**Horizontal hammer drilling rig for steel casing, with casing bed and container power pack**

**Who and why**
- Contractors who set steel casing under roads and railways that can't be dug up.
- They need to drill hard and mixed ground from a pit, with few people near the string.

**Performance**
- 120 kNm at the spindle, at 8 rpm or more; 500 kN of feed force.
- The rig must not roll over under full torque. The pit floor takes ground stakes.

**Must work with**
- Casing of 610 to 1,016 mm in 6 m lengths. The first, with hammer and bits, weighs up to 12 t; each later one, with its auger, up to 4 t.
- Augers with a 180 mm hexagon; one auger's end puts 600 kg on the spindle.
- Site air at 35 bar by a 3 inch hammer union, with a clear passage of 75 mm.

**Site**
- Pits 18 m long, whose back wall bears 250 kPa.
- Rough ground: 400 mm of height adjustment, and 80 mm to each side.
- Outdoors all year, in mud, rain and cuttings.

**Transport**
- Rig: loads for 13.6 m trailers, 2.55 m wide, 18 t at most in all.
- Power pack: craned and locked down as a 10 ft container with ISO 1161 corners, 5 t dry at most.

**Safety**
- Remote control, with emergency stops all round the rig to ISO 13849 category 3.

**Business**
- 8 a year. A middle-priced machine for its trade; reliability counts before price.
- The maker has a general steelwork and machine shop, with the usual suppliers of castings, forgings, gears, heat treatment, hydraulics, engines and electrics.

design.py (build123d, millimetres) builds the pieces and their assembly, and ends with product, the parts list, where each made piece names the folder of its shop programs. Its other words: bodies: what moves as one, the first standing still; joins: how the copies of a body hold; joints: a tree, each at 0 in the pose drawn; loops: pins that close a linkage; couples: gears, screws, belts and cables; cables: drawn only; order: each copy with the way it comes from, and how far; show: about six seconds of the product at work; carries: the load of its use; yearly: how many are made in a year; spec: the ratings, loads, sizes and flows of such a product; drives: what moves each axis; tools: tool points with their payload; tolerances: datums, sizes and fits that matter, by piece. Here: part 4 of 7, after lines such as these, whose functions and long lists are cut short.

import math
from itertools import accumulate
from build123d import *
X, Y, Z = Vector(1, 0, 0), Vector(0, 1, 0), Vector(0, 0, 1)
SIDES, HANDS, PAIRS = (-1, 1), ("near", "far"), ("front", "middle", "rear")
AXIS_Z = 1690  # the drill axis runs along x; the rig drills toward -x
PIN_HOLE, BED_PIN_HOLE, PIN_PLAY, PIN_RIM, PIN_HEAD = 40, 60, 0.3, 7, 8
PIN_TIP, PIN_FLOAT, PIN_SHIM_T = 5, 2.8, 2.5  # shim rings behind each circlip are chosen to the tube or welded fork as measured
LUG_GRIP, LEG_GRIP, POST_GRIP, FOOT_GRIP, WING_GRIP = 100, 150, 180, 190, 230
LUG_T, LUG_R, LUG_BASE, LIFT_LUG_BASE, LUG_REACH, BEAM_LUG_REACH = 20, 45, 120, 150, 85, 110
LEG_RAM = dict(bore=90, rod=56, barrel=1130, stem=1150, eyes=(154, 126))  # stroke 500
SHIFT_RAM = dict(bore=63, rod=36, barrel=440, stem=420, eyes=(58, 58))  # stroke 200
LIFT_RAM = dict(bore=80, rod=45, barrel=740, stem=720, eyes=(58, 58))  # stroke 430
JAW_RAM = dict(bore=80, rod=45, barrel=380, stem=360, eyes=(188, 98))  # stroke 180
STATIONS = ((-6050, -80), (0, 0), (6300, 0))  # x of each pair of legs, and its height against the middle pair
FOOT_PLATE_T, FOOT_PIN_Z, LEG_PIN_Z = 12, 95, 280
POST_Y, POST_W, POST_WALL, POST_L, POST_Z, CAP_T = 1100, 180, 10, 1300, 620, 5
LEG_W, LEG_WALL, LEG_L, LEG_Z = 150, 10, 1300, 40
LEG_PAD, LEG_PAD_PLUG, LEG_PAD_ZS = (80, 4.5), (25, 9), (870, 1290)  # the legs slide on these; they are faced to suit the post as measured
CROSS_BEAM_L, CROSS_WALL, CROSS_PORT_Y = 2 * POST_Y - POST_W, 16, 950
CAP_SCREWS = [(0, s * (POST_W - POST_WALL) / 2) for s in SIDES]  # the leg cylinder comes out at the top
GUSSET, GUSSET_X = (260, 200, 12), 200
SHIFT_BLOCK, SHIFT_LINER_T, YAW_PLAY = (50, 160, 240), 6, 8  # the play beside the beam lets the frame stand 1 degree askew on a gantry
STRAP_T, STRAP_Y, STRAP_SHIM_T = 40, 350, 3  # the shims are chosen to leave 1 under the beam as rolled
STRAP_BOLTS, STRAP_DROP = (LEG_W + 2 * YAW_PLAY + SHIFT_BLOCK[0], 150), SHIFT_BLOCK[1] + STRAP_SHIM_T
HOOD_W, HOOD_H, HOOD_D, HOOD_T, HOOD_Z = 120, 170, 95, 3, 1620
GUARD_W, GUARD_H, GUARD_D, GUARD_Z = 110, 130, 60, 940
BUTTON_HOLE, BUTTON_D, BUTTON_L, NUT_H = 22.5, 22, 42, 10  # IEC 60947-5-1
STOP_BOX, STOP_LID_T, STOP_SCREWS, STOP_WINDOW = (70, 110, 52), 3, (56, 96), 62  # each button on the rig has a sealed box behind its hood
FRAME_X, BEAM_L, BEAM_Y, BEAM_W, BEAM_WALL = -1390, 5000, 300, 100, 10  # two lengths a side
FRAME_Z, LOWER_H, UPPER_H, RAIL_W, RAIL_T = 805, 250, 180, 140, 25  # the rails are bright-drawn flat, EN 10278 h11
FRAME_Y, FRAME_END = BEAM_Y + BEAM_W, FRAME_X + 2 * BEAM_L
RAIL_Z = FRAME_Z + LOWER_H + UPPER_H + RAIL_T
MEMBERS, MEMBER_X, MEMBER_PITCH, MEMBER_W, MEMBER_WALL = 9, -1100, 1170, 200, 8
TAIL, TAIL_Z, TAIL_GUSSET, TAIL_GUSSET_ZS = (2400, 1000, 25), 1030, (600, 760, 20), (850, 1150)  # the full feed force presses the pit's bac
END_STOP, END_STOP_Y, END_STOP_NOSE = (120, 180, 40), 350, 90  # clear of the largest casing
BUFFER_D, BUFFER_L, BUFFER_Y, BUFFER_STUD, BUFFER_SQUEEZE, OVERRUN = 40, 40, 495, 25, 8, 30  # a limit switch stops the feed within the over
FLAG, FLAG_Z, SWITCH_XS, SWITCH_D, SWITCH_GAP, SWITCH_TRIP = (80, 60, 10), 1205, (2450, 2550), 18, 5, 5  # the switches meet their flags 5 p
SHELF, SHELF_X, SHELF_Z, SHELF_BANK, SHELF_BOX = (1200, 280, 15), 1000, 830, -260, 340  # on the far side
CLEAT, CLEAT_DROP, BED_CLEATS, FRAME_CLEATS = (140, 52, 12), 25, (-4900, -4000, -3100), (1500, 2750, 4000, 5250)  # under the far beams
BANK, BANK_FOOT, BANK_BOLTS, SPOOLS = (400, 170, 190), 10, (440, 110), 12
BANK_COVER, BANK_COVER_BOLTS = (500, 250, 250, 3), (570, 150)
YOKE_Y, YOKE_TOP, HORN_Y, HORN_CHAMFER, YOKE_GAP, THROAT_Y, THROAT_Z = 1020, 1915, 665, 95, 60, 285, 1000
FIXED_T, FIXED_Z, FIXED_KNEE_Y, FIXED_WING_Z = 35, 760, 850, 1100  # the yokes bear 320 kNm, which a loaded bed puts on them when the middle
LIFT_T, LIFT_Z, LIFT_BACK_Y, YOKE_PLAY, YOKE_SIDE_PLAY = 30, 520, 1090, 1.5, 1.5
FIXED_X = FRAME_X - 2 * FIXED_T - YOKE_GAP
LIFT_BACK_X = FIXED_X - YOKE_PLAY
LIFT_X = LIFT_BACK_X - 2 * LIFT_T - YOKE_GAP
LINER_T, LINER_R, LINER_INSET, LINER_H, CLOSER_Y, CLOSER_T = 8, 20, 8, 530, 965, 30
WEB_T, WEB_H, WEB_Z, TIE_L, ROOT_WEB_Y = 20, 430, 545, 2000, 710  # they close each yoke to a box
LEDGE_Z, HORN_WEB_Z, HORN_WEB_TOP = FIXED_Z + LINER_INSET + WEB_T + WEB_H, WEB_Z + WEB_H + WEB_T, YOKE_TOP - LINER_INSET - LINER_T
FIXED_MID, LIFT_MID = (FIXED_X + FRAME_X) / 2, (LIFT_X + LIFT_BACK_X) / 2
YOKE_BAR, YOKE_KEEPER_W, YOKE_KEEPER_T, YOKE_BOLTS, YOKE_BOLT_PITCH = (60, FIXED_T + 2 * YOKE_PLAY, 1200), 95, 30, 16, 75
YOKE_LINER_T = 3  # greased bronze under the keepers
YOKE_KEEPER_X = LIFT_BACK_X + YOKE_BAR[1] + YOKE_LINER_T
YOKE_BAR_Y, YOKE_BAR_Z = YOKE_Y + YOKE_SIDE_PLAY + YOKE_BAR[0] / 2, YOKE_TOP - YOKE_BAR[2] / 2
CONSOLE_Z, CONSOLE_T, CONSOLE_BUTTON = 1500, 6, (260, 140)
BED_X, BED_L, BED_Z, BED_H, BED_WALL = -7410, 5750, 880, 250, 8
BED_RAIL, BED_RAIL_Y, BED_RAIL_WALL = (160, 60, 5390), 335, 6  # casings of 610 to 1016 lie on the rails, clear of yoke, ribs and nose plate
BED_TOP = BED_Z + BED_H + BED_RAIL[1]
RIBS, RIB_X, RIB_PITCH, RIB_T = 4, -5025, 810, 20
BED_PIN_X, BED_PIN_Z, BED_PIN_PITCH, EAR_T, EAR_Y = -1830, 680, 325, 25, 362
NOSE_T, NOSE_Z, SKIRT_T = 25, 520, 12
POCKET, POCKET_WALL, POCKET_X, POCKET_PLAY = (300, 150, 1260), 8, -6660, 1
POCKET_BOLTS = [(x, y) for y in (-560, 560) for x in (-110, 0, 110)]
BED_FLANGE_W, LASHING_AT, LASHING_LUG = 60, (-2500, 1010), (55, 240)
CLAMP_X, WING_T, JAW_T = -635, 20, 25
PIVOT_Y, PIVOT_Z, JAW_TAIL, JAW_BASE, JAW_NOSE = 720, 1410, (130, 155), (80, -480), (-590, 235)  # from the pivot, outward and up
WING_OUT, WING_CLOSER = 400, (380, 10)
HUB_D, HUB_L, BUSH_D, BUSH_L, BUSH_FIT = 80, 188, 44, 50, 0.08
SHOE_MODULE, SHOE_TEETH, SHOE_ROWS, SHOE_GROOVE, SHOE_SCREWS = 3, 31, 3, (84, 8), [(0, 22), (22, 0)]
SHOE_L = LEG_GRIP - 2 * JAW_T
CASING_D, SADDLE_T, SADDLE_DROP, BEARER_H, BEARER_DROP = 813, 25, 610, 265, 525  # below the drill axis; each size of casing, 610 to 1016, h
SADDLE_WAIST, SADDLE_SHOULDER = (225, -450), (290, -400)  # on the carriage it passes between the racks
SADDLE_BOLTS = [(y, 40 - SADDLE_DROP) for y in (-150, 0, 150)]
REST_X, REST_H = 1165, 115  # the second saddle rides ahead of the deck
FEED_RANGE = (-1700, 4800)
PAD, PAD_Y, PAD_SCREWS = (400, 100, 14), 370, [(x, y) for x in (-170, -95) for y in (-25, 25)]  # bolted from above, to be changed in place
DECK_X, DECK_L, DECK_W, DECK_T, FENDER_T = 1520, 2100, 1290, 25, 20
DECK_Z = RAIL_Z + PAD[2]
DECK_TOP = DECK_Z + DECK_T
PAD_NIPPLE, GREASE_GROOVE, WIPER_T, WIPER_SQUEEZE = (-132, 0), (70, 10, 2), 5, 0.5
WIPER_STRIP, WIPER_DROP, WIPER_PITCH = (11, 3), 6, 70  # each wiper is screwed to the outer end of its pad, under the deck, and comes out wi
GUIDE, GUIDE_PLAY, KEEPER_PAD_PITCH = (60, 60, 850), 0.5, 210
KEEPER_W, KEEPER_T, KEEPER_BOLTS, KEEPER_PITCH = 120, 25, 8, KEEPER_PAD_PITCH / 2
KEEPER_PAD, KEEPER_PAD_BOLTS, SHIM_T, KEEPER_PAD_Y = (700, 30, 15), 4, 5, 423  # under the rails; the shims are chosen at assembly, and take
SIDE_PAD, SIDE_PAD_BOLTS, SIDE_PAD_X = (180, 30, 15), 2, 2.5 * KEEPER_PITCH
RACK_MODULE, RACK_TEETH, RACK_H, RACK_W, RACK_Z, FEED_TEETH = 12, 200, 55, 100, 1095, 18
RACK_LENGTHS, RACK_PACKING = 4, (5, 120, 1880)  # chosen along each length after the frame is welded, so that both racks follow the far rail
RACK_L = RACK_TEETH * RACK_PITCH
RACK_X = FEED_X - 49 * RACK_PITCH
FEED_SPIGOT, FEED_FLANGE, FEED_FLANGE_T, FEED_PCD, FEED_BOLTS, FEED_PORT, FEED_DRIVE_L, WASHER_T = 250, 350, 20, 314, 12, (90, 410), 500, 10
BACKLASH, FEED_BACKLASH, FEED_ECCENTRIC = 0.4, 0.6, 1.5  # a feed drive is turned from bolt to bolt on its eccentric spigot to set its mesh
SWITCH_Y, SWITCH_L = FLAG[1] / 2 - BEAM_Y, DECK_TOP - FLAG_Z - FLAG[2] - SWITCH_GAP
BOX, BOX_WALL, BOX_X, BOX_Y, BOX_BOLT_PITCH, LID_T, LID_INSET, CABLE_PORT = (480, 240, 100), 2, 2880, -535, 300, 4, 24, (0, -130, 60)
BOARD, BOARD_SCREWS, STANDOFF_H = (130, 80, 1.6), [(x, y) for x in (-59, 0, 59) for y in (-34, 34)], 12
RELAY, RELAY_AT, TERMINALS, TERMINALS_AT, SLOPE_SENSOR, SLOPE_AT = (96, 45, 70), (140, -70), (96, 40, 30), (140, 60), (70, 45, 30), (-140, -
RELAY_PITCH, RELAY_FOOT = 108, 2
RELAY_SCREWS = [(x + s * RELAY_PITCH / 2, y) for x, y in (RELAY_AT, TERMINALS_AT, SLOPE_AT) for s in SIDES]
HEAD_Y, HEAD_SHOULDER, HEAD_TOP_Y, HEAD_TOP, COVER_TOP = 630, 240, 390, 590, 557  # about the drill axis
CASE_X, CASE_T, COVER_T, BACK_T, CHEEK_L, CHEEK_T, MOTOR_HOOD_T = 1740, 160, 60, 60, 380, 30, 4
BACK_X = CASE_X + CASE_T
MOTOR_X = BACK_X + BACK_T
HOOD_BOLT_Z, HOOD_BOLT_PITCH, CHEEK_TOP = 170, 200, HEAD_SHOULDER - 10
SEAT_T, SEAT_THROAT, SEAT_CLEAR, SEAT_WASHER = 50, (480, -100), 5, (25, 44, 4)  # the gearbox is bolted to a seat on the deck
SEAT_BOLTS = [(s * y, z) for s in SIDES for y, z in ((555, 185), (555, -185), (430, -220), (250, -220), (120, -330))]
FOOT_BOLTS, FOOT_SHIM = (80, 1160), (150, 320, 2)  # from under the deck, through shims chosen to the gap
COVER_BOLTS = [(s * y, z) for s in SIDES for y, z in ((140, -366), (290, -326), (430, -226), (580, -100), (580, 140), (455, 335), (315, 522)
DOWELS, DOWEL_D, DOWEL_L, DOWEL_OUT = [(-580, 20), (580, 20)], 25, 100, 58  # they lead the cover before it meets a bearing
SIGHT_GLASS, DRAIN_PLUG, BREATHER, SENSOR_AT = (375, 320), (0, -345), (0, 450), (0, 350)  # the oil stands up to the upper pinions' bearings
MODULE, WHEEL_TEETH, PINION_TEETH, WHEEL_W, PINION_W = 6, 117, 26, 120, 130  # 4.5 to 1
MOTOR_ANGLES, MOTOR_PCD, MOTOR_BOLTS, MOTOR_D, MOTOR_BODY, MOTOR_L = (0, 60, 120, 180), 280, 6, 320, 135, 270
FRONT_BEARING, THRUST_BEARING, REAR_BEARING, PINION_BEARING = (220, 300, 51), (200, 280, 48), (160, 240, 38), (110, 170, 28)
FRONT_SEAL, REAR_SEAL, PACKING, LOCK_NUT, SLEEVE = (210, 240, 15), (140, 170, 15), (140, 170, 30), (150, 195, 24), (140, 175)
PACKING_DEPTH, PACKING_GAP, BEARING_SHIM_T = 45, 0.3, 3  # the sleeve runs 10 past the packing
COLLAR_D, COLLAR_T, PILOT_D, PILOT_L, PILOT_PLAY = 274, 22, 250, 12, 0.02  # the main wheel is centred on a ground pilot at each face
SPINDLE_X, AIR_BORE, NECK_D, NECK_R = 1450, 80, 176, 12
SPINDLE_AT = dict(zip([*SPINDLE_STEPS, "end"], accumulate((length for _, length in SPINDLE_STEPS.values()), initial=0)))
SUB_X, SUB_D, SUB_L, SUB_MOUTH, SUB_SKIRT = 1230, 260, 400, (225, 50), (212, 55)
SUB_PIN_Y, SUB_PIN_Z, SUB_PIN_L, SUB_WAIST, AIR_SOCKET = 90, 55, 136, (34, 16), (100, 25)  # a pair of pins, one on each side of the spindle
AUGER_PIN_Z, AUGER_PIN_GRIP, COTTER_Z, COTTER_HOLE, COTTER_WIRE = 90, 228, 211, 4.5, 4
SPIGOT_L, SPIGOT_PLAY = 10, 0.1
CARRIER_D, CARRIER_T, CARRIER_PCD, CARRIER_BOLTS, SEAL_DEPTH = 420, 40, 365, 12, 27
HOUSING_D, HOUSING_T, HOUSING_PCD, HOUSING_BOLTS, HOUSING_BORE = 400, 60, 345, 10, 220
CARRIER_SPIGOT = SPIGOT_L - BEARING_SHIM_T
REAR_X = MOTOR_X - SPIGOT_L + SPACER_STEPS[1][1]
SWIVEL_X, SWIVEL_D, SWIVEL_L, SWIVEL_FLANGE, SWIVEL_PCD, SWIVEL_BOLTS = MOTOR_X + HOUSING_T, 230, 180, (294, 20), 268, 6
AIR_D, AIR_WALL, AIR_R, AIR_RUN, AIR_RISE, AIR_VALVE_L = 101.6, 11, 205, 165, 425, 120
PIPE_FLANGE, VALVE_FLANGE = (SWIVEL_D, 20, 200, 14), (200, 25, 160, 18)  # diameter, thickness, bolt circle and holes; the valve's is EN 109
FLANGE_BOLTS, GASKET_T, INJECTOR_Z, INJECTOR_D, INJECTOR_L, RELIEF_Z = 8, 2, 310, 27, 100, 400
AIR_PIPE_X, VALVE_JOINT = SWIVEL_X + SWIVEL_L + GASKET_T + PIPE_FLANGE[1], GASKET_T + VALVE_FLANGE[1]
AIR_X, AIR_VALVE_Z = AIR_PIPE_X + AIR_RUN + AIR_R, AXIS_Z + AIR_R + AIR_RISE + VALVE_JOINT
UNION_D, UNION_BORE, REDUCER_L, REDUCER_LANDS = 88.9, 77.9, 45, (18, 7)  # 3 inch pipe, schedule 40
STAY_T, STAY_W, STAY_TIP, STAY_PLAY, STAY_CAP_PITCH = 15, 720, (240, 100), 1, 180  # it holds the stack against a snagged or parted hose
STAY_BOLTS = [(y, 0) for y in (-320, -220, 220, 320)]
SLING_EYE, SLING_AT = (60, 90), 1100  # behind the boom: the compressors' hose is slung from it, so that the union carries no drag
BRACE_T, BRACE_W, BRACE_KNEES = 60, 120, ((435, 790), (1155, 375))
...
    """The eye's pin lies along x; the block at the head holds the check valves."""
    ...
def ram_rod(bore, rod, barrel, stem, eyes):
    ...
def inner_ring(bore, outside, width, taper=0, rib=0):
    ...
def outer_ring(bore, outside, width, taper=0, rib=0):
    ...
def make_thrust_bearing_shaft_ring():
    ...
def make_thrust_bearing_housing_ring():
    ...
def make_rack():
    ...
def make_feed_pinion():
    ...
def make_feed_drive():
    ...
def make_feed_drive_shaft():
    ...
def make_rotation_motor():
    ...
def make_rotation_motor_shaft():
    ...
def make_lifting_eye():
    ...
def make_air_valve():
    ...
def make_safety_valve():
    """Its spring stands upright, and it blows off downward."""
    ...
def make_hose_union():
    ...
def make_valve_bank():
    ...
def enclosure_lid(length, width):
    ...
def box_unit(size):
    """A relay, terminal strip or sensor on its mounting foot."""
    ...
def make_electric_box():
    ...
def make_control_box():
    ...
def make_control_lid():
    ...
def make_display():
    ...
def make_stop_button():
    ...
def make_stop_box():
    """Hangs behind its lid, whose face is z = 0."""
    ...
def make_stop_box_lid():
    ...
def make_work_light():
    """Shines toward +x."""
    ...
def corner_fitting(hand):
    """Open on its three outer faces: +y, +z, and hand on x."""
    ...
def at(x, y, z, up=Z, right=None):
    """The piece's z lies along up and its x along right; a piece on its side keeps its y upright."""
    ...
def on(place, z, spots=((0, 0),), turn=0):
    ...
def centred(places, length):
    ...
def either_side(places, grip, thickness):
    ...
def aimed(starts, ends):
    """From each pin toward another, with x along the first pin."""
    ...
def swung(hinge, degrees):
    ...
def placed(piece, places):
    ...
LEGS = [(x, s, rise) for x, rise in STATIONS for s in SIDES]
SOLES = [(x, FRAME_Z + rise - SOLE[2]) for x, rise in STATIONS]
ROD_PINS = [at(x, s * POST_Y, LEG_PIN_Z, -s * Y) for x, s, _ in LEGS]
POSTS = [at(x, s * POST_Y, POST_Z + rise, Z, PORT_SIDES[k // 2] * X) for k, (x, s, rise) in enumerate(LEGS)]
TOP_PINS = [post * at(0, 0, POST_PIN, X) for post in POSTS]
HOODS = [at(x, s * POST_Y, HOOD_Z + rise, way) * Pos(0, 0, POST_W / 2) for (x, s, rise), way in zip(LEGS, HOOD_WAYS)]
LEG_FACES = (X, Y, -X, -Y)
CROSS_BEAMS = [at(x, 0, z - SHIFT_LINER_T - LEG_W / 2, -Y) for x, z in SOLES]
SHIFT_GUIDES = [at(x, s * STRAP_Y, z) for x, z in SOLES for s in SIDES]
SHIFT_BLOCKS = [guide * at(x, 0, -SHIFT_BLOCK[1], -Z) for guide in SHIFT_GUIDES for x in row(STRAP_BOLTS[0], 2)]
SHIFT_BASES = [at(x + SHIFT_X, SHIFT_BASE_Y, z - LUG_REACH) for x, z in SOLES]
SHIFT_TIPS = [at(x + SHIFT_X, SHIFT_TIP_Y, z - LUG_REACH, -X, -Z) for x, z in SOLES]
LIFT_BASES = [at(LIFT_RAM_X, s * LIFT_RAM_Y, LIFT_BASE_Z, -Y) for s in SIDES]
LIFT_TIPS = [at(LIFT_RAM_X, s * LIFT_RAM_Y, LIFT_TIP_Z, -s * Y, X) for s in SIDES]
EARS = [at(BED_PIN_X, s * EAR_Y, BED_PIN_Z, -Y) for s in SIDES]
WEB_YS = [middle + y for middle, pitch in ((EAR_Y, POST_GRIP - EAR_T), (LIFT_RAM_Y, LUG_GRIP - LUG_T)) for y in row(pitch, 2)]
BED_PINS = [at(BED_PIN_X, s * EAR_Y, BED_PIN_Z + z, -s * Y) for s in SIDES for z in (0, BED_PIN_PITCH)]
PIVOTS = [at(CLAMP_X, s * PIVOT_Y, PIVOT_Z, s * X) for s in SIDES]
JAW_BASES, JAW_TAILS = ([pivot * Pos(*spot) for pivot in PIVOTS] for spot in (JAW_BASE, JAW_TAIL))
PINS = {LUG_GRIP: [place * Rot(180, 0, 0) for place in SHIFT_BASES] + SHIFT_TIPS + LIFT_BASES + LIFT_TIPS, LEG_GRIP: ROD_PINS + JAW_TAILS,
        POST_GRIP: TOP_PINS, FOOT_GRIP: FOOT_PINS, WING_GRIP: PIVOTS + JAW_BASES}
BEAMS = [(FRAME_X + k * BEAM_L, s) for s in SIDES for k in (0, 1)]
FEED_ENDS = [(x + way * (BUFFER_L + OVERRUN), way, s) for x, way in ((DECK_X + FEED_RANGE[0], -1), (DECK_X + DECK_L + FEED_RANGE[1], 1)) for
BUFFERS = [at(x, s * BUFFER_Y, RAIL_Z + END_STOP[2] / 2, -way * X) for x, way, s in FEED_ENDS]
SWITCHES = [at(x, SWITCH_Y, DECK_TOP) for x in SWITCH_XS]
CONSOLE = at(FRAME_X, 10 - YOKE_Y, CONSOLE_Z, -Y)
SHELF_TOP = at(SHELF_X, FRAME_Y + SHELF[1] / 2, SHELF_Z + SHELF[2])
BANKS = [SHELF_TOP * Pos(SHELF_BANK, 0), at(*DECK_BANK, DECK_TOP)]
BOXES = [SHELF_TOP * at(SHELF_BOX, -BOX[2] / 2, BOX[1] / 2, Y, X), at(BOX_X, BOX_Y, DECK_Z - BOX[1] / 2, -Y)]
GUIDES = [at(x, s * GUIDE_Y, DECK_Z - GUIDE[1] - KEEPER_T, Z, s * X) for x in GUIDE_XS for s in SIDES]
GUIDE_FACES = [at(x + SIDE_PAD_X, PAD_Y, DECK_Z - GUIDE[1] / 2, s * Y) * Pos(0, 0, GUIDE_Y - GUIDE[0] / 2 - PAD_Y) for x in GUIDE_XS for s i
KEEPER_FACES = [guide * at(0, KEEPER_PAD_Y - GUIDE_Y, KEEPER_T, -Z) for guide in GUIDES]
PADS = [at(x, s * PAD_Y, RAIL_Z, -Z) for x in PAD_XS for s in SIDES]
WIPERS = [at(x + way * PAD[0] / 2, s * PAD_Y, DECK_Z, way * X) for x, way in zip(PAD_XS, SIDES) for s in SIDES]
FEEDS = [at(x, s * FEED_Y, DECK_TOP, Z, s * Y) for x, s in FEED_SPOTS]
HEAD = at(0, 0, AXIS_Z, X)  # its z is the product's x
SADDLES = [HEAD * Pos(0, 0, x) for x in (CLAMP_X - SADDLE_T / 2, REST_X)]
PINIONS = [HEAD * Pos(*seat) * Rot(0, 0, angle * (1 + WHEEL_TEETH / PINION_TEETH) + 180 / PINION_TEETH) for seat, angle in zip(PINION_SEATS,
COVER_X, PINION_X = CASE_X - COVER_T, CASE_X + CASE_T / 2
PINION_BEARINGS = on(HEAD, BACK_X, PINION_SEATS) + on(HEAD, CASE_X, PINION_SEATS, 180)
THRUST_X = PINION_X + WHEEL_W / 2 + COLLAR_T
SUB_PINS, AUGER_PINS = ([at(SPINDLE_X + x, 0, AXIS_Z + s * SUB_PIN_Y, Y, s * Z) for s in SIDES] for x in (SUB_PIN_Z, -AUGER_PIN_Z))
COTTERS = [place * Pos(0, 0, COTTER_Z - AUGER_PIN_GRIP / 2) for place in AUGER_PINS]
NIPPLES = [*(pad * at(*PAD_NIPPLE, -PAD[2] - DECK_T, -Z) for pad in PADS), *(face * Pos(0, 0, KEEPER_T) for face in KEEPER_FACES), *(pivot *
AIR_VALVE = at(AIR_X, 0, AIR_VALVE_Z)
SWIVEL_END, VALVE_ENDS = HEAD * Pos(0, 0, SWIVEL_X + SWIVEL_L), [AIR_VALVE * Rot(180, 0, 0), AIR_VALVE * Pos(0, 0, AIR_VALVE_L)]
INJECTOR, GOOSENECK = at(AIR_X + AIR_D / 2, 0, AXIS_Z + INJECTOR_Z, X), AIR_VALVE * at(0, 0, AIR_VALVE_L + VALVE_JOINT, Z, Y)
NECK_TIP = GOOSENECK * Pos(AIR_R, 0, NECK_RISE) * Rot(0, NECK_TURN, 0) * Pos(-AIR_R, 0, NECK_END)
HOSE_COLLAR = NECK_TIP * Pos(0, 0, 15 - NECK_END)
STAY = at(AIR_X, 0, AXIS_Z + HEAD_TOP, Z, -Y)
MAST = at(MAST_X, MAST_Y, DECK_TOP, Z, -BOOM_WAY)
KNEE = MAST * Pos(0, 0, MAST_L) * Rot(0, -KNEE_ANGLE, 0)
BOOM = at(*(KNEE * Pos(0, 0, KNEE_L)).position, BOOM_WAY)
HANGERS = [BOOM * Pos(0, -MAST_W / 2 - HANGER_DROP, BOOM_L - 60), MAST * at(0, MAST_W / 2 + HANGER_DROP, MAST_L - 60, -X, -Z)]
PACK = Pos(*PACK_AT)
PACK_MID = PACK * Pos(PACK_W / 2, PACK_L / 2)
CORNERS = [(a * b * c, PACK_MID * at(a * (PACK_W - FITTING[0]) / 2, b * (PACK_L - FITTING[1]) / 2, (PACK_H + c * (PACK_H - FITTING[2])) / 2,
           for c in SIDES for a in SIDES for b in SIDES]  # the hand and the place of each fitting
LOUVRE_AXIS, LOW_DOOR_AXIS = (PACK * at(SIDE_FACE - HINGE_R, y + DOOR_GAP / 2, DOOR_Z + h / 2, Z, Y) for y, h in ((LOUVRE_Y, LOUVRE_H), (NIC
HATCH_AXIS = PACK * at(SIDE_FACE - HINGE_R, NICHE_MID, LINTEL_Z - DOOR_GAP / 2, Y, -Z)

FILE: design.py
PACK_ENDS = [PACK, swung(PACK_MID, 180) * PACK]  # doors at both ends
CARGO_AXES = [end * at(PACK_W / 2 + s * (CARGO_W + DOOR_GAP), END_FACE - CARGO_HINGE_STAND, CARGO_Z + CARGO_H / 2, s * Z, -s * X) for end in PACK_ENDS for s in SIDES]
CARGO_DOORS = [axis * Pos(DOOR_GAP / 2 + CARGO_W / 2, -CARGO_HINGE_STAND - STILE[1] / 2) for axis in CARGO_AXES]
LOUVRE_DOOR = PACK * at(SIDE_FACE, LOUVRE_Y + DOOR_GAP, DOOR_Z, Z, Y)
LOW_DOOR = swung(LOW_DOOR_AXIS, LOW_DOOR_OPEN) * PACK * at(SIDE_FACE, NICHE_Y + DOOR_GAP, DOOR_Z, Z, Y)
RAISED = swung(HATCH_AXIS, HATCH_OPEN)
HATCH = RAISED * PACK * at(SIDE_FACE, NICHE_Y + DOOR_GAP, HATCH_Z, Z, Y)
HINGES = [(axis * Pos(0, 0, z), angle) for axis, pitch, count, angle in ((LOUVRE_AXIS, 530, 5, 0), (LOW_DOOR_AXIS, 610, 2, LOW_DOOR_OPEN), (HATCH_AXIS, 490, 3, HATCH_OPEN)) for z in row(pitch, count)]
CARGO_HINGES = [axis * Pos(0, 0, z) for axis in CARGO_AXES for z in row(690, 4)]
LATCHES = [leaf * at(x, 0, z, Y, tongue) for leaf, spots, tongue in ((LOUVRE_DOOR, LOUVRE_LATCHES, X), (LOW_DOOR, LOW_DOOR_LATCHES, Z), (HATCH, HATCH_LATCHES, Z)) for x, z in spots]
SLAT_ROWS = [(LOUVRE_DOOR * at((LOUVRE_W - SLAT_L) / 2, -DOOR_T, SLAT_Z + k * SLAT_PITCH, X), any(abs(k - latch) < 2 for latch in LATCH_SLATS)) for k in range(SLATS)]
BARS = [end * at(PACK_W / 2 + x, END_FACE - ROD_STAND, CARGO_Z + CARGO_H / 2, -math.copysign(1, x) * Z, math.copysign(1, x) * X) for end in PACK_ENDS for x in ROD_XS]
RETAINERS = [end * at(PACK_W / 2 + x + math.copysign(CATCH_X, x), END_FACE - ROD_STAND + SKIN_STAND, CARGO_Z + CARGO_H / 2 + HANDLE_ZS[1], -Y) for end in PACK_ENDS for x in ROD_XS]
CATCHES = [retainer * Pos(0, CATCH_PIVOT, CATCH_Z) for retainer in RETAINERS]
STRUT_YS = [(NICHE_MID + s * (NICHE_CLEAR / 2 - TAPPED_PAD[2] - STRUT_EYE / 2), s) for s in SIDES]
STRUT_FEET = [PACK * at(STRUT_FOOT[0], y, STRUT_FOOT[1], -s * Y) for y, s in STRUT_YS]
STRUT_HEADS = [RAISED * PACK * at(SIDE_FACE + DOOR_T + TAPPED_PAD[0] / 2, y, STRUT_HATCH_Z, -s * Y) for y, s in STRUT_YS]
STRUT_OPEN = (STRUT_HEADS[0].position - STRUT_FEET[0].position).length
CONTROL_BOX, POWER_CABINET = (PACK * at(NICHE_X, *spot, -X) for spot in (CONTROL_AT, CABINET_AT))
CONTROL_FACE = CONTROL_BOX * Pos(0, 0, CONTROL[2] + LID_T)
CRADLE = PACK * at(NICHE_X, *RADIO_AT, -X)
STOP_BOXES = [*(hood * Pos(0, 0, HOOD_D) for hood in HOODS), CONSOLE * Pos(*CONSOLE_BUTTON)]
STOPS = [*STOP_BOXES, CONTROL_FACE * Pos(*CONTROL_STOP)]
PUSH_BUTTONS = on(CONTROL_FACE, 0, BUTTONS)
DIALS, TEST_PORTS, OUTLETS, CABLE_SOCKETS = ([PACK * at(NICHE_X, *spot, -X) for spot in spots] for spots in (GAUGES, TEST_POINTS, COUPLINGS, SOCKETS))
CABLE_SOCKETS.append(PACK * at(ROOF_SOCKET_X, EXHAUST_Y, CREST_Z))
NUT_SEATS = [(STOP_BOXES, STOP_LID_T), (STOPS[-1:] + PUSH_BUTTONS, LID_T), (CABLE_SOCKETS[:2] + TEST_PORTS + OUTLETS[6:7], NICHE_T), (CABLE_SOCKETS[2:], PANEL_T)]
LAMPS = [BOOM * at(0, MAST_W / 2 + TAPPED_PAD[2], BOOM_L - 60, Y, -X), *(PACK * at(SIDE_FACE + TOP_RAIL[0] / 2, y, ROOF_Z + PANEL_T + ROOF_POST[2]) for y in (270, 2740)),
         PACK * at(290, END_RAIL_Y, EAVE_Z + TAPPED_PAD[2])]
ENGINE = PACK * at(*ENGINE_AT, FLOOR_TOP + MOUNT_H)
PUMP = ENGINE * at(ENGINE_L / 2, 0, CRANK_H, X)
WATER_PUMP = PACK * at(*WATER_PUMP_AT, FLOOR_TOP)
BATTERY_ISOLATOR = PACK * at(*ISOLATOR_AT, FLOOR_TOP)
TANKS = [PACK * at(*spot, FLOOR_TOP + TANK_FLOOR_T, Z, way) for spot, way in zip(TANK_ATS, (X, -Y))]  # fuel, oil
TANK_OUTLETS = [tank * at(TANK[0] / 2, 0, z, X) for tank, z in zip(TANKS, (TANK_COCK[1], OIL_PORT_Z))]
TANK_TOPS = [tank * Pos(*spot, TANK[2] + TANK_FLOOR_T) for tank, spot in zip(TANKS, ((0, 0), FILTER_AT))]
LEAKAGE_PORTS = on(TANKS[1], TANK[2] + TANK_FLOOR_T + LEAKAGE_RISE, LEAKAGE_ATS, 180)
CLEANING_RING = TANKS[1] * at(0, -TANK[1] / 2, CLEAN_OUT_Z, -Y)
CLEANING_COVER = CLEANING_RING * Pos(0, 0, CLEAN_RING_T + CLEAN_GASKET_T - CLEAN_SQUEEZE)
EXHAUST = PACK * at(EXHAUST_X, EXHAUST_Y, 0)
EXHAUST_COLLAR = EXHAUST * Pos(0, 0, CREST_Z + ROOF_POST[2])

if __name__ == "__main__":
    assembly = Compound(children=[
        *placed(make_foot(), [at(x, 0, 0, -Y) for x, _ in STATIONS]),  # Foot
        *placed(make_foot_plate(), either_side([at(x, s * POST_Y, 0, -Y) for x, s, _ in LEGS], FOOT_GRIP, FOOT_PLATE_T)),  # Foot plate
        *placed(make_inner_leg(), [at(x, s * POST_Y, LEG_Z) for x, s, _ in LEGS]),  # Inner leg
        *placed(make_leg_pad(), [at(x, s * POST_Y, z, -way) * Pos(0, 0, -LEG_W / 2) for x, s, _ in LEGS for z in LEG_PAD_ZS for way in LEG_FACES]),  # Leg pad
        *placed(make_post(), POSTS),  # Post
        *placed(make_post_cap(), [at(x, s * POST_Y, POST_Z + rise + POST_L) for x, s, rise in LEGS]),  # Post cap
        *placed(cap_screw(5, 16), [spot for x, s, rise in LEGS for spot in on(at(x, s * POST_Y, POST_Z + rise), POST_L + CAP_T, CAP_SCREWS)]),  # Post screw
        *placed(make_cross_beam(), centred(CROSS_BEAMS, CROSS_BEAM_L)),  # Cross beam
        *placed(make_stop_hood(), [hood * Rot(90, 0, 0) for hood in HOODS]),  # Stop hood
        *placed(make_hose_guard(), [post * at(POST_W / 2, 0, GUARD_Z - POST_Z, Z, -Y) for post in POSTS]),  # Hose guard
        *placed(make_beam_lug(), either_side(SHIFT_BASES, LUG_GRIP, LUG_T)),  # Beam lug
        *placed(make_shift_lug(), either_side(SHIFT_TIPS, LUG_GRIP, LUG_T)),  # Shift lug
        *placed(make_sole_plate(), [at(x, 0, z) for x, z in SOLES]),  # Sole plate
        *placed(make_sole_gusset(), centred([at(x + e * GUSSET_X, s * (FRAME_Y + SKIRT_T * (x < FRAME_X)), FRAME_Z + rise, s * X) for x, s, rise in LEGS for e in (-1, 0, 1)], GUSSET[2])),  # Sole gusset
        *placed(make_shift_block(), SHIFT_BLOCKS),  # Shift block
        *placed(make_strap_shim(), SHIFT_BLOCKS),  # Strap shim
        *placed(make_shift_liner(), [guide * Pos(0, 0, -drop) for drop in (SHIFT_LINER_T, STRAP_DROP) for guide in SHIFT_GUIDES]),  # Shift liner
        *placed(make_beam_strap(), [guide * Pos(0, 0, -STRAP_DROP) for guide in SHIFT_GUIDES]),  # Beam strap
        *placed(hex_bolt(24, 80), [spot for guide in SHIFT_GUIDES for spot in on(guide, -STRAP_DROP - STRAP_T, corners_of(STRAP_BOLTS), 180)]),  # Strap bolt
        *placed(ram_barrel(**LEG_RAM, inside_post=True), aimed(TOP_PINS, ROD_PINS)),  # Leg cylinder
        *placed(ram_rod(**LEG_RAM), aimed(ROD_PINS, TOP_PINS)),  # Leg cylinder rod
        *placed(ram_barrel(**SHIFT_RAM), aimed(SHIFT_BASES, SHIFT_TIPS)),  # Shift cylinder
        *placed(ram_rod(**SHIFT_RAM), aimed(SHIFT_TIPS, SHIFT_BASES)),  # Shift cylinder rod

        *placed(make_lower_beam(), [at(x, s * (BEAM_Y + BEAM_W / 2), FRAME_Z + LOWER_H / 2, X, Y if x == FRAME_X else s * Y) for x, s in BEAMS]),  # Lower beam
        *placed(make_upper_beam(), [at(x, s * (BEAM_Y + BEAM_W / 2), FRAME_Z + LOWER_H + UPPER_H / 2, X) for x, s in BEAMS]),  # Upper beam
        *placed(make_rail(), [at(x, s * (BEAM_Y + RAIL_W / 2), RAIL_Z - RAIL_T / 2, X) for x, s in BEAMS]),  # Rail
        *placed(make_cross_member(), [at(MEMBER_X + k * MEMBER_PITCH, BEAM_Y, FRAME_Z + LOWER_H / 2, -Y) for k in range(MEMBERS)]),  # Cross member
        *placed(make_rack_packing(), [at(RACK_X + k * RACK_L / RACK_LENGTHS, s * (BEAM_Y - RACK_PACKING[0] / 2), RACK_Z + RACK_W / 2, X) for s in SIDES for k in range(RACK_LENGTHS)]),  # Rack packing
        *placed(make_rack(), centred([at(RACK_X, s * (BEAM_Y - RACK_PACKING[0]), RACK_Z + RACK_W / 2, -s * Z) for s in SIDES], RACK_W)),  # Rack
        at(FRAME_END, 0, TAIL_Z, X) * make_tail_plate(),  # Tail plate-1
        *placed(make_tail_gusset(), centred([at(FRAME_END, s * FRAME_Y, z, -s * Z, -X) for s in SIDES for z in TAIL_GUSSET_ZS], TAIL_GUSSET[2])),  # Tail gusset
        *placed(make_end_stop(), centred([at(x, s * END_STOP_Y, RAIL_Z + END_STOP[2] / 2, -way * s * Z, -way * X) for x, way, s in FEED_ENDS], END_STOP[2])),  # End stop
        *placed(rounds([(10, BUFFER_STUD), (BUFFER_D, BUFFER_L)], -BUFFER_STUD), BUFFERS),  # Buffer
        *placed(make_switch_flag(), [at(x + end + way * (SWITCH_TRIP + FLAG[0] / 2), -BEAM_Y, FLAG_Z + FLAG[2] / 2, Y) for x, end, way in zip(SWITCH_XS, FEED_RANGE, SIDES)]),  # Switch flag
        SHELF_TOP * Pos(0, 0, -SHELF[2]) * make_valve_shelf(),  # Valve shelf-1
        BANKS[0] * Rot(90, 0, 0) * make_valve_cover(),  # Valve cover-1
        *placed(make_valve_bank(), BANKS),  # Valve bank
        *placed(hex_bolt(10, 25), [spot for bank in BANKS for spot in on(bank, BANK_FOOT, corners_of(BANK_BOLTS))]),  # Valve bolt
        *placed(hex_bolt(10, 16), on(BANKS[0], BANK_COVER[3], corners_of(BANK_COVER_BOLTS))),  # Valve cover bolt
        *placed(make_hose_cleat(), [at(x, BEAM_Y + BEAM_W / 2, z, X) for xs, z in ((BED_CLEATS, BED_Z), (FRAME_CLEATS, FRAME_Z)) for x in xs]),  # Hose cleat

        *placed(make_fixed_yoke_plate(), [at(x, 0, FIXED_Z, X) for x in (FRAME_X - FIXED_T, FIXED_X)]),  # Fixed yoke plate
        *placed(make_fixed_horn_liner(), centred([at(FIXED_MID, s * (HORN_Y + LINER_INSET), YOKE_TOP - LINER_INSET, s * X) for s in SIDES], YOKE_GAP)),  # Fixed horn liner
        *placed(make_yoke_closer(), [at(FIXED_MID, s * CLOSER_Y, FIXED_WING_Z) for s in SIDES]),  # Yoke closer
        *placed(make_yoke_heel(), [at(FIXED_MID, s * (FIXED_KNEE_Y + CLOSER_Y - CLOSER_T / 2) / 2, FIXED_WING_Z) for s in SIDES]),  # Yoke heel
        *placed(make_yoke_sill(), centred([at(FIXED_MID, 0, FIXED_Z + LINER_INSET, s * X) for s in SIDES], YOKE_GAP)),  # Yoke sill
        *placed(make_yoke_ledge(), [at(FIXED_MID, s * BEAM_Y, LEDGE_Z + WEB_T / 2, s * Y) for s in SIDES]),  # Yoke ledge
        *placed(make_yoke_web(), [at(FIXED_MID, s * y, LEDGE_Z - WEB_H) for y in (BEAM_Y + BEAM_W / 2, ROOT_WEB_Y) for s in SIDES] + [at(LIFT_MID, s * y, WEB_Z) for y in (ROOT_WEB_Y, *WEB_YS) for s in SIDES]
                + [at(x, s * ROOT_WEB_Y, z) for x, z in ((FIXED_MID, LEDGE_Z + WEB_T), (LIFT_MID, HORN_WEB_Z)) for s in SIDES]),  # Yoke web
        *placed(make_yoke_tie(), [at(LIFT_MID, -TIE_L / 2, WEB_Z + WEB_H / 2 + z, Y) for z in row(WEB_H + WEB_T, 2)]),  # Yoke tie
        *placed(make_horn_web(), [at(LIFT_MID, s * WEB_YS[-1], HORN_WEB_Z) for s in SIDES]),  # Horn web
        *placed(make_lift_lug(), either_side(LIFT_TIPS, LUG_GRIP, LUG_T)),  # Lift lug
        CONSOLE * make_console_rack(),  # Console rack-1
        at(LIFT_X, 0, LIFT_Z, X) * make_yoke_face(),  # Yoke face-1
        at(LIFT_BACK_X - LIFT_T, 0, LIFT_Z, X) * make_yoke_back(),  # Yoke back-1
        *placed(make_lift_horn_liner(), centred([at(LIFT_MID, s * (HORN_Y + LINER_INSET), YOKE_TOP - LINER_INSET, s * X) for s in SIDES], YOKE_GAP)),  # Lift horn liner
        *placed(make_yoke_side(), [at(LIFT_X + 10, s * YOKE_Y, (YOKE_TOP + LIFT_Z) / 2, s * Z) for s in SIDES]),  # Yoke side
        *placed(make_yoke_guide(), [at(LIFT_BACK_X + YOKE_BAR[1] / 2, s * YOKE_BAR_Y, YOKE_BAR_Z, Z, Y) for s in SIDES]),  # Yoke guide
        *placed(make_yoke_liner(), centred([at(YOKE_KEEPER_X - YOKE_LINER_T / 2, s * YOKE_BAR_Y, YOKE_BAR_Z, s * X) for s in SIDES], YOKE_LINER_T)),  # Yoke liner
        *placed(make_yoke_keeper(), centred([at(YOKE_KEEPER_X + YOKE_KEEPER_T / 2, s * YOKE_BAR_Y, YOKE_BAR_Z, s * X) for s in SIDES], YOKE_KEEPER_T)),  # Yoke keeper
        *placed(hex_bolt(24, 100), [at(YOKE_KEEPER_X + YOKE_KEEPER_T, s * YOKE_BAR_Y, YOKE_BAR_Z + z, X) for s in SIDES for z in row(YOKE_BOLT_PITCH, YOKE_BOLTS)]),  # Yoke bolt
        *placed(make_lift_arm(), either_side(LIFT_BASES, LUG_GRIP, LUG_T)),  # Lift arm
        *placed(make_yoke_ear(), either_side(EARS, POST_GRIP, EAR_T)),  # Yoke ear
        *placed(ram_barrel(**LIFT_RAM), aimed(LIFT_BASES, LIFT_TIPS)),  # Lift cylinder
        *placed(ram_rod(**LIFT_RAM), aimed(LIFT_TIPS, LIFT_BASES)),  # Lift cylinder rod

        *placed(make_bed_beam(), [at(BED_X, s * (BEAM_Y + BEAM_W / 2), BED_Z + BED_H / 2, X) for s in SIDES]),  # Bed beam
        *placed(make_bed_rail(), [at(BED_X, s * BED_RAIL_Y, BED_TOP - BED_RAIL[1] / 2, X) for s in SIDES]),  # Bed rail
        *placed(make_bed_rib(), [at(RIB_X + k * RIB_PITCH, 0, BED_Z, X) for k in range(RIBS)]),  # Bed rib
        *placed(make_hook_plate(), centred([at(BED_PIN_X, s * (FRAME_Y + EAR_T / 2), BED_PIN_Z, -Y) for s in SIDES], EAR_T)),  # Hook plate
        *placed(make_bed_skirt(), centred([at(BED_X, s * (FRAME_Y + SKIRT_T / 2), BED_Z, -Y) for s in SIDES], SKIRT_T)),  # Bed skirt
        *placed(make_nose_flange(), [at(BED_X, s * (FRAME_Y + BED_FLANGE_W / 2), BED_Z, -Y) for s in SIDES]),  # Nose flange
        *placed(make_skirt_flange(), [at(BED_X, s * (FRAME_Y + BED_FLANGE_W / 2), BED_Z, -Y) for s in SIDES]),  # Skirt flange
        *placed(make_hook_flange(), [at(BED_PIN_X, s * (FRAME_Y + BED_FLANGE_W / 2), BED_PIN_Z, -Y) for s in SIDES]),  # Hook flange
        *placed(make_lashing_lug(), [at(LASHING_AT[0], s * (FRAME_Y + EAR_T + LASHING_LUG[0]), LASHING_AT[1], Z, s * Y) for s in SIDES]),  # Lashing lug
        at(POCKET_X, POCKET[2] / 2, BED_Z - POCKET[1] / 2, -Y) * make_bed_pocket(),  # Bed pocket-1
        *placed(hex_bolt(12, 20), on(Pos(POCKET_X, 0), BED_Z, POCKET_BOLTS)),  # Pocket bolt
        at(BED_X - NOSE_T, 0, NOSE_Z, X) * make_nose_plate(),  # Nose plate-1

        *placed(make_clamp_wing(), either_side(PIVOTS, WING_GRIP, WING_T)),  # Clamp wing
        *placed(make_wing_closer(), [at(CLAMP_X, s * (PIVOT_Y + WING_OUT - 14), PIVOT_Z - 330) for s in SIDES]),  # Wing closer
        *placed(make_jaw_plate(), either_side(PIVOTS, LEG_GRIP, JAW_T)),  # Jaw plate
        *placed(make_jaw_back(), centred(PIVOTS, LEG_GRIP - 2 * JAW_T)),  # Jaw back
        *placed(make_jaw_shoe(), centred([pivot * Pos(*JAW_NOSE) for pivot in PIVOTS], SHOE_L)),  # Jaw shoe
        *placed(cap_screw(16, 45), [spot for pivot in PIVOTS for s in SIDES for spot in on(pivot * Pos(*JAW_NOSE), s * LEG_GRIP / 2, SHOE_SCREWS, 90 - 90 * s)]),  # Shoe screw

        HEAD * Pos(0, 0, CLAMP_X + SADDLE_T / 2) * make_saddle_bearer(),  # Saddle bearer-1
        HEAD * Pos(0, 0, REST_X + SADDLE_T) * make_rest_bearer(),  # Rest bearer-1
        *placed(make_rest_arm(), either_side([at(DECK_X, 0, DECK_Z, -Y)], 2 * SADDLE_WAIST[0], SADDLE_T)),  # Rest arm
        *placed(make_casing_saddle(), SADDLES),  # Casing saddle
        *placed(hex_bolt(20, 45), [spot for saddle in SADDLES for spot in on(saddle, 0, SADDLE_BOLTS, 180)]),  # Saddle bolt
        *placed(make_jaw_hub(), centred(PIVOTS, HUB_L)),  # Jaw hub
        *placed(ring(PIN_HOLE, BUSH_D + BUSH_FIT, BUSH_L), either_side(PIVOTS, HUB_L, BUSH_L)),  # Hub bush
        *placed(ram_barrel(**JAW_RAM), aimed(JAW_BASES, JAW_TAILS)),  # Clamp cylinder
        *placed(ram_rod(**JAW_RAM), aimed(JAW_TAILS, JAW_BASES)),  # Clamp cylinder rod

        *placed(make_lug_pin(), centred(PINS[LUG_GRIP], LUG_GRIP)),  # Lug pin
        *placed(make_leg_pin(), centred(PINS[LEG_GRIP], LEG_GRIP)),  # Leg pin
        *placed(make_post_pin(), centred(PINS[POST_GRIP], POST_GRIP)),  # Post pin
        *placed(make_foot_pin(), centred(PINS[FOOT_GRIP], FOOT_GRIP)),  # Foot pin
        *placed(make_wing_pin(), centred(PINS[WING_GRIP], WING_GRIP)),  # Wing pin
        *placed(ring(PIN_HOLE, 1.25 * PIN_HOLE, PIN_SHIM_T), [place * Pos(0, 0, grip / 2) for grip, places in PINS.items() for place in places]),  # Pin shim
        *placed(circlip(PIN_HOLE), [place * Pos(0, 0, grip / 2 + PIN_FLOAT) for grip, places in PINS.items() for place in places]),  # Circlip
        *placed(make_bed_pin(), centred(BED_PINS, POST_GRIP)),  # Bed pin
        *placed(ring(BED_PIN_HOLE, 1.25 * BED_PIN_HOLE, PIN_SHIM_T), [place * Pos(0, 0, POST_GRIP / 2) for place in BED_PINS]),  # Bed pin shim
        *placed(circlip(BED_PIN_HOLE), [place * Pos(0, 0, POST_GRIP / 2 + PIN_FLOAT) for place in BED_PINS]),  # Bed circlip
        *placed(make_grease_nipple(), NIPPLES),  # Grease nipple

        at(DECK_X, 0, DECK_Z) * make_deck(),  # Deck-1
        *placed(make_slide_pad(), PADS),  # Slide pad
        *placed(hex_bolt(10, 35), [spot for pad in PADS for spot in on(pad, -PAD[2] - DECK_T, PAD_SCREWS, 180)]),  # Pad screw
        *placed(make_rail_wiper(), WIPERS),  # Rail wiper
        *placed(make_wiper_strip(), [wiper * Pos(0, 0, WIPER_T) for wiper in WIPERS]),  # Wiper strip
        *placed(cap_screw(5, 16), [wiper * Pos(x, -WIPER_DROP, WIPER_T + WIPER_STRIP[1]) for wiper in WIPERS for x in row(WIPER_PITCH, 2)]),  # Wiper screw
        *placed(make_guide_bar(), [guide * at(0, 0, KEEPER_T + GUIDE[1] / 2, X) for guide in GUIDES]),  # Guide bar
        *placed(make_guide_block(), [face * at(0, 0, GUIDE[0] / 2, X, Z) for face in GUIDE_FACES[::2]]),  # Guide block
        *placed(make_guide_shim(), GUIDE_FACES + [face * Pos(0, 0, -SHIM_T) for face in GUIDE_FACES]),  # Guide shim
        *placed(make_side_pad(), [face * Pos(0, 0, -2 * SHIM_T) for face in GUIDE_FACES]),  # Side pad
        *placed(hex_bolt(10, 80), [face * Pos(x, 0, GUIDE[0]) for face in GUIDE_FACES for x in row(KEEPER_PITCH, SIDE_PAD_BOLTS)]),  # Side pad bolt
        *placed(make_rail_keeper(), GUIDES),  # Rail keeper
        *placed(make_keeper_shim(), KEEPER_FACES),  # Keeper shim
        *placed(make_keeper_pad(), [face * Pos(0, 0, -SHIM_T) for face in KEEPER_FACES]),  # Keeper pad
        *placed(hex_bolt(10, 40), [face * Pos(x, 0, KEEPER_T) for face in KEEPER_FACES for x in row(KEEPER_PAD_PITCH, KEEPER_PAD_BOLTS)]),  # Keeper pad bolt
        *placed(hex_bolt(24, 60), [guide * at(x, 0, 0, -Z) for guide in GUIDES for x in row(KEEPER_PITCH, KEEPER_BOLTS)]),  # Keeper bolt
        *placed(make_feed_drive(), [feed * Rot(0, 0, 90) for feed in FEEDS]),  # Feed drive
        *placed(make_feed_drive_shaft(), FEEDS),  # Feed drive shaft
        *placed(hex_bolt(16, 40), [spot for feed in FEEDS for spot in on(feed * Pos(0, FEED_ECCENTRIC), FEED_FLANGE_T, circle_of(FEED_PCD, FEED_BOLTS, 15))]),  # Feed drive bolt
        *placed(make_feed_pinion(), [feed * Pos(0, 0, RACK_Z - DECK_TOP) for feed in FEEDS]),  # Feed pinion
        *placed(make_pinion_retainer(), [feed * Pos(0, 0, RACK_Z - DECK_TOP - WASHER_T) for feed in FEEDS]),  # Pinion retainer
        *placed(hex_bolt(20, 35), [feed * at(0, 0, RACK_Z - DECK_TOP - WASHER_T, -Z) for feed in FEEDS]),  # Retainer bolt
        *placed(rounds([(SWITCH_D, SWITCH_L), (26, 5), (16, 15)], -SWITCH_L), SWITCHES),  # Limit switch
        at(BOX_X - BOX[0] / 2 - 12, FENDER_T + 10 - DECK_W / 2, DECK_Z, -Y) * make_box_fender(),  # Box fender-1
        *placed(make_head_brace(), centred([at(MOTOR_X + CHEEK_L, s * (HEAD_Y - BRACE_T / 2), DECK_TOP, -Y) for s in SIDES], BRACE_T)),  # Head brace
        at(CASE_X, KEEL[2] / 2, DECK_Z, -Y) * make_keel(),  # Keel-1
        MAST * make_mast(),  # Mast-1
        KNEE * make_mast_knee(),  # Mast knee-1
        BOOM * Rot(0, 0, 90) * make_boom(),  # Boom-1
        BOOM * Pos(0, 0, BOOM_L) * make_boom_head(),  # Boom head-1
        *placed(make_hose_hanger(), centred(HANGERS, HANGER_T)),  # Hose hanger
        BOOM * at(-MAST_W / 2 - SLING_EYE[0], -LUG_T, SLING_AT, Y, -X) * make_sling_eye(),  # Sling eye-1

        HEAD * Pos(0, 0, CASE_X) * make_gear_case(),  # Gear case-1
        HEAD * Pos(0, 0, BACK_X) * make_back_plate(),  # Back plate-1
        HEAD * Pos(0, 0, COVER_X) * make_case_cover(),  # Case cover-1
        *placed(hex_bolt(20, 90), on(HEAD, COVER_X, COVER_BOLTS, 180)),  # Cover bolt
        *placed(turned([(DOWEL_D, DOWEL_L)]), on(HEAD, CASE_X - DOWEL_OUT, DOWELS)),  # Dowel
        HEAD * Pos(0, 0, MOTOR_X) * make_head_seat(),  # Head seat-1
        *placed(ring(*SEAT_WASHER), on(HEAD, MOTOR_X + SEAT_T, SEAT_BOLTS)),  # Seat washer
        *placed(hex_bolt(24, 90), on(HEAD, MOTOR_X + SEAT_T + SEAT_WASHER[2], SEAT_BOLTS)),  # Seat bolt
        *placed(make_foot_shim(), [at(PINION_X, s * FOOT_BOLTS[1] / 2, DECK_TOP, Z, s * X) for s in SIDES]),  # Foot shim
        *placed(hex_bolt(24, 60), on(Pos(PINION_X, 0), DECK_Z, corners_of(FOOT_BOLTS), 180)),  # Foot bolt
        *placed(make_head_cheek(), centred([at(MOTOR_X, s * (HEAD_Y - CHEEK_T / 2), AXIS_Z, -Y) for s in SIDES], CHEEK_T)),  # Head cheek
        HEAD * Pos(0, 0, MOTOR_X + CHEEK_L / 2) * make_motor_hood(),  # Motor hood-1
        *placed(hex_bolt(10, 25), [at(MOTOR_X + CHEEK_L / 2 + x, s * (HEAD_Y + MOTOR_HOOD_T), AXIS_Z + HOOD_BOLT_Z, s * Y) for s in SIDES for x in row(HOOD_BOLT_PITCH, 2)]),  # Hood bolt
        at(BACK_X + BACK_T / 2, 0, AXIS_Z + HEAD_TOP) * make_lifting_eye(),  # Lifting eye-1
        *placed(hex_bolt(24, 24), on(HEAD, COVER_X, [SIGHT_GLASS], 180)),  # Sight glass
        *placed(hex_bolt(24, 24), on(HEAD, COVER_X, [DRAIN_PLUG], 180)),  # Drain plug
        *placed(hex_bolt(24, 24), on(HEAD, COVER_X, [BREATHER], 180)),  # Breather
        HEAD * Pos(*SENSOR_AT, MOTOR_X) * rounds([(12, 78), (20, 30)], -78),  # Speed sensor-1
        HEAD * Pos(0, 0, SPINDLE_X) * make_spindle(),  # Spindle-1
        HEAD * Pos(0, 0, PINION_X - WHEEL_W / 2) * make_main_wheel(),  # Main wheel-1
        HEAD * Pos(0, 0, THRUST_X - COLLAR_T) * make_thrust_collar(),  # Thrust collar-1
        HEAD * Pos(0, 0, SPINDLE_X + SPINDLE_AT["front"]) * inner_ring(*FRONT_BEARING, taper=12),  # Front bearing cone-1
        HEAD * Pos(0, 0, SPINDLE_X + SPINDLE_AT["front"]) * outer_ring(*FRONT_BEARING, taper=12),  # Front bearing cup-1
        HEAD * Pos(0, 0, COVER_X + CARRIER_SPIGOT) * make_bearing_shim(),  # Bearing shim-1
        HEAD * Pos(0, 0, THRUST_X) * make_thrust_bearing_shaft_ring(),  # Thrust bearing shaft ring-1
        HEAD * Pos(0, 0, THRUST_X) * make_thrust_bearing_housing_ring(),  # Thrust bearing housing ring-1
        HEAD * Pos(0, 0, THRUST_X + THRUST_BEARING[2]) * make_bearing_spacer(),  # Bearing spacer-1
        HEAD * Pos(0, 0, REAR_X) * inner_ring(*REAR_BEARING),  # Rear bearing inner-1
        HEAD * Pos(0, 0, REAR_X) * outer_ring(*REAR_BEARING),  # Rear bearing outer-1
        HEAD * Pos(0, 0, REAR_X + REAR_BEARING[2]) * ring(*LOCK_NUT),  # Lock nut-1
        HEAD * Pos(0, 0, SPINDLE_X + SPINDLE_AT["end"]) * make_wear_sleeve(),  # Wear sleeve-1
        HEAD * Pos(0, 0, SUB_X) * make_drive_sub(),  # Drive sub-1
        *placed(make_sub_pin(), centred(SUB_PINS, SUB_PIN_L)),  # Sub pin
        *placed(rounds([(12, 20)], -20), [place * at(SUB_WAIST[0] / 2 + 20, 0, 0, X) for place in SUB_PINS]),  # Sub screw
        HEAD * Pos(0, 0, SPINDLE_X) * make_spindle_saver(),  # Spindle saver-1
        *placed(make_auger_pin(), centred(AUGER_PINS, AUGER_PIN_GRIP)),  # Auger pin
        *placed(make_spring_cotter(), COTTERS),  # Spring cotter
        HEAD * Pos(0, 0, COVER_X - CARRIER_T) * make_seal_carrier(),  # Seal carrier-1
        *placed(hex_bolt(16, 60), on(HEAD, COVER_X - CARRIER_T, circle_of(CARRIER_PCD, CARRIER_BOLTS), 180)),  # Carrier bolt
        HEAD * Pos(0, 0, COVER_X + CARRIER_SPIGOT - SEAL_DEPTH) * shaft_seal(*FRONT_SEAL),  # Front seal-1
        at(SWIVEL_X, 0, AXIS_Z, -X) * make_bearing_housing(),  # Bearing housing-1
        *placed(hex_bolt(20, 90), on(HEAD, SWIVEL_X, circle_of(HOUSING_PCD, HOUSING_BOLTS))),  # Housing bolt
        *placed(make_head_pinion(), [pinion * Pos(0, 0, PINION_X) for pinion in PINIONS]),  # Head pinion
        *placed(inner_ring(*PINION_BEARING, rib=5), PINION_BEARINGS),  # Pinion bearing inner
        *placed(outer_ring(*PINION_BEARING, rib=5), PINION_BEARINGS),  # Pinion bearing outer
        *placed(make_rotation_motor(), on(HEAD, MOTOR_X, PINION_SEATS)),  # Rotation motor
        *placed(make_rotation_motor_shaft(), [pinion * Pos(0, 0, MOTOR_X) for pinion in PINIONS]),  # Rotation motor shaft
        *placed(cap_screw(16, 160), [spot for motor in on(HEAD, MOTOR_X, PINION_SEATS) for spot in on(motor, MOTOR_BODY, circle_of(MOTOR_PCD, MOTOR_BOLTS, 30))]),  # Motor screw
        HEAD * Pos(0, 0, SWIVEL_X) * make_air_swivel(),  # Air swivel-1
        *placed(cap_screw(12, 35), on(HEAD, SWIVEL_X + SWIVEL_FLANGE[1], circle_of(SWIVEL_PCD, SWIVEL_BOLTS))),  # Swivel screw
        HEAD * Pos(0, 0, SWIVEL_X + SPIGOT_L) * shaft_seal(*REAR_SEAL),  # Rear seal-1
        HEAD * Pos(0, 0, SWIVEL_X + SWIVEL_L - PACKING_DEPTH) * shaft_seal(*PACKING),  # Air packing-1
        SWIVEL_END * flange_ring(PIPE_FLANGE, SLEEVE[0] + 10, GASKET_T),  # Swivel gasket-1
        SWIVEL_END * Pos(0, 0, GASKET_T) * make_swivel_flange(),  # Swivel flange-1
        *placed(flange_ring(VALVE_FLANGE, 89, GASKET_T), VALVE_ENDS),  # Valve gasket
        *placed(make_air_flange(), [end * Pos(0, 0, GASKET_T) for end in VALVE_ENDS]),  # Air flange
        *placed(cap_screw(12, 35), on(HEAD, AIR_PIPE_X, bolts_of(PIPE_FLANGE))),  # Flange screw
        *placed(cap_screw(16, 45), [spot for end in VALVE_ENDS for spot in on(end, VALVE_JOINT, bolts_of(VALVE_FLANGE))]),  # Air valve screw
        INJECTOR * rounds([(INJECTOR_D - 0.1, 20 + AIR_WALL), (40, INJECTOR_L - 20)], -AIR_WALL),  # Injection valve-1
        at(AIR_X, AIR_D / 2, AXIS_Z + RELIEF_Z, Y) * make_safety_valve(),  # Safety valve-1
        at(AIR_PIPE_X, 0, AXIS_Z, X, Z) * make_air_pipe(),  # Air pipe-1
        AIR_VALVE * make_air_valve(),  # Air valve-1
        GOOSENECK * make_gooseneck(),  # Gooseneck-1
        HOSE_COLLAR * make_hose_collar(),  # Hose collar-1
        GOOSENECK * make_neck_sleeve(),  # Neck sleeve-1
        NECK_TIP * make_air_reducer(),  # Air reducer-1
        NECK_TIP * Pos(0, 0, REDUCER_L) * make_hose_union(),  # Hose union-1
        STAY * make_air_stay(),  # Air stay-1
        *placed(hex_bolt(20, 45), on(STAY * Pos(0, BACK_X + BACK_T / 2 - AIR_X), STAY_T, STAY_BOLTS)),  # Stay bolt
        STAY * Pos(0, 0, -STAY_T) * make_stay_cap(),  # Stay cap-1
        *placed(hex_bolt(16, 30), [STAY * at(x, 0, -STAY_T, -Z) for x in row(STAY_CAP_PITCH, 2)]),  # Stay cap bolt

        *placed(make_electric_box(), BOXES),  # Electric box
        *placed(enclosure_lid(*BOX[:2]), [box * Pos(0, 0, BOX[2]) for box in BOXES]),  # Electric box lid
        CONTROL_BOX * make_control_box(),  # Control box-1
        CONTROL_BOX * Pos(0, 0, CONTROL[2]) * make_control_lid(),  # Control lid-1
        *placed(cap_screw(6, 16), [spot for box, (a, b, c) in zip([*BOXES, CONTROL_BOX], (BOX, BOX, CONTROL)) for spot in on(box, c + LID_T, corners_of((a - LID_INSET, b - LID_INSET)))]),  # Lid screw
        *placed(make_control_board(), [box * Pos(0, 0, STANDOFF_H) for box in (*BOXES, CONTROL_BOX)]),  # Control board
        *placed(cap_screw(3, 8), [spot for box in (*BOXES, CONTROL_BOX) for spot in on(box, STANDOFF_H + BOARD[2], BOARD_SCREWS)]),  # Board screw
        *placed(box_unit(RELAY), [box * Pos(*RELAY_AT, STANDOFF_H) for box in (*BOXES, CONTROL_BOX)]),  # Safety relay
        *placed(box_unit(TERMINALS), [box * Pos(*TERMINALS_AT, STANDOFF_H) for box in (*BOXES, CONTROL_BOX)]),  # Terminal strip
        BOXES[0] * Pos(*SLOPE_AT, STANDOFF_H) * box_unit(SLOPE_SENSOR),  # Slope sensor-1
        *placed(cap_screw(3, 8), [spot for box in (*BOXES, CONTROL_BOX) for spot in on(box, STANDOFF_H + RELAY_FOOT, RELAY_SCREWS[:4])] + on(BOXES[0], STANDOFF_H + RELAY_FOOT, RELAY_SCREWS[4:])),  # Relay screw
        CONTROL_FACE * Pos(*DISPLAY_AT) * make_display(),  # Display-1
        *placed(cap_screw(6, 16), on(CONTROL_FACE, -LID_T, corners_of(DISPLAY_SCREWS, DISPLAY_AT), 180)),  # Display screw
        *placed(rounds([(BUTTON_D, BUTTON_L), (32, 12)], -BUTTON_L), PUSH_BUTTONS),  # Push button
        *placed(make_stop_button(), STOPS),  # Stop button
        *placed(make_stop_box(), STOP_BOXES),  # Stop box
        *placed(make_stop_box_lid(), STOP_BOXES),  # Stop box lid
        *placed(cap_screw(5, 16), [spot for box, t in zip(STOP_BOXES, [HOOD_T] * len(HOODS) + [CONSOLE_T]) for spot in on(box, t, corners_of(STOP_SCREWS))]),  # Stop box screw
        *placed(rounds([(BUTTON_D, BUTTON_L), (32, SOCKET_L)], -BUTTON_L), CABLE_SOCKETS),  # Cable socket
        *placed(hex_nut(BUTTON_D, 28), [place * Pos(0, 0, -t) for places, t in NUT_SEATS for place in places]),  # Button nut
        *placed(make_tapped_pad(), [lamp * Pos(0, 0, -TAPPED_PAD[2]) for lamp in LAMPS[::3]]),  # Tapped pad
        *placed(make_spring_foot(), [eye * Pos(0, 0, -STRUT_EYE / 2 - TAPPED_PAD[2]) for eye in STRUT_FEET]),  # Spring foot
        *placed(make_hatch_rib(), centred([HATCH * at(NICHE_W / 2 + x, -DOOR_T, 0, -X) for x in row(NICHE_CLEAR - TAPPED_PAD[2], 2)], TAPPED_PAD[2])),  # Hatch rib
        *placed(make_work_light(), [lamp * Rot(0, 0, turn) for lamp, turn in zip(LAMPS, (180, 200, 180, 300))]),  # Work light

        *placed(corner_fitting(1), [place for hand, place in CORNERS if hand > 0]),  # Corner fitting
        *placed(corner_fitting(-1), [place for hand, place in CORNERS if hand < 0]),  # Left corner fitting
        *placed(make_pillar(), on(PACK_MID, FITTING[2], corners_of((PACK_W - FITTING[0], SIDE_L + PILLAR_W)))),  # Pillar
        *placed(make_side_sill(), [PACK_MID * at(s * (PACK_W / 2 - SIDE_FACE), 0, SILL_Z, s * X) for s in SIDES]),  # Side sill
        *placed(make_fork_tube(), [PACK * at(SIDE_FACE, PACK_L / 2 + y, FLOOR_Z - FORK[1] / 2, X) for y in row(FORK_PITCH, 2)]),  # Fork tube
        *placed(make_end_rail(), [PACK * at(FITTING[0], y, z - END_RAIL_W / 2, X) for z in (FLOOR_Z, EAVE_Z) for y in (END_RAIL_Y, PACK_L - END_RAIL_Y)]),  # End rail
        *placed(make_top_rail(), [PACK_MID * at(x, -SIDE_L / 2, LINTEL_Z + TOP_RAIL[1] / 2, Y) for x in row(PACK_W - 2 * SIDE_FACE - TOP_RAIL[0], 2)]),  # Top rail
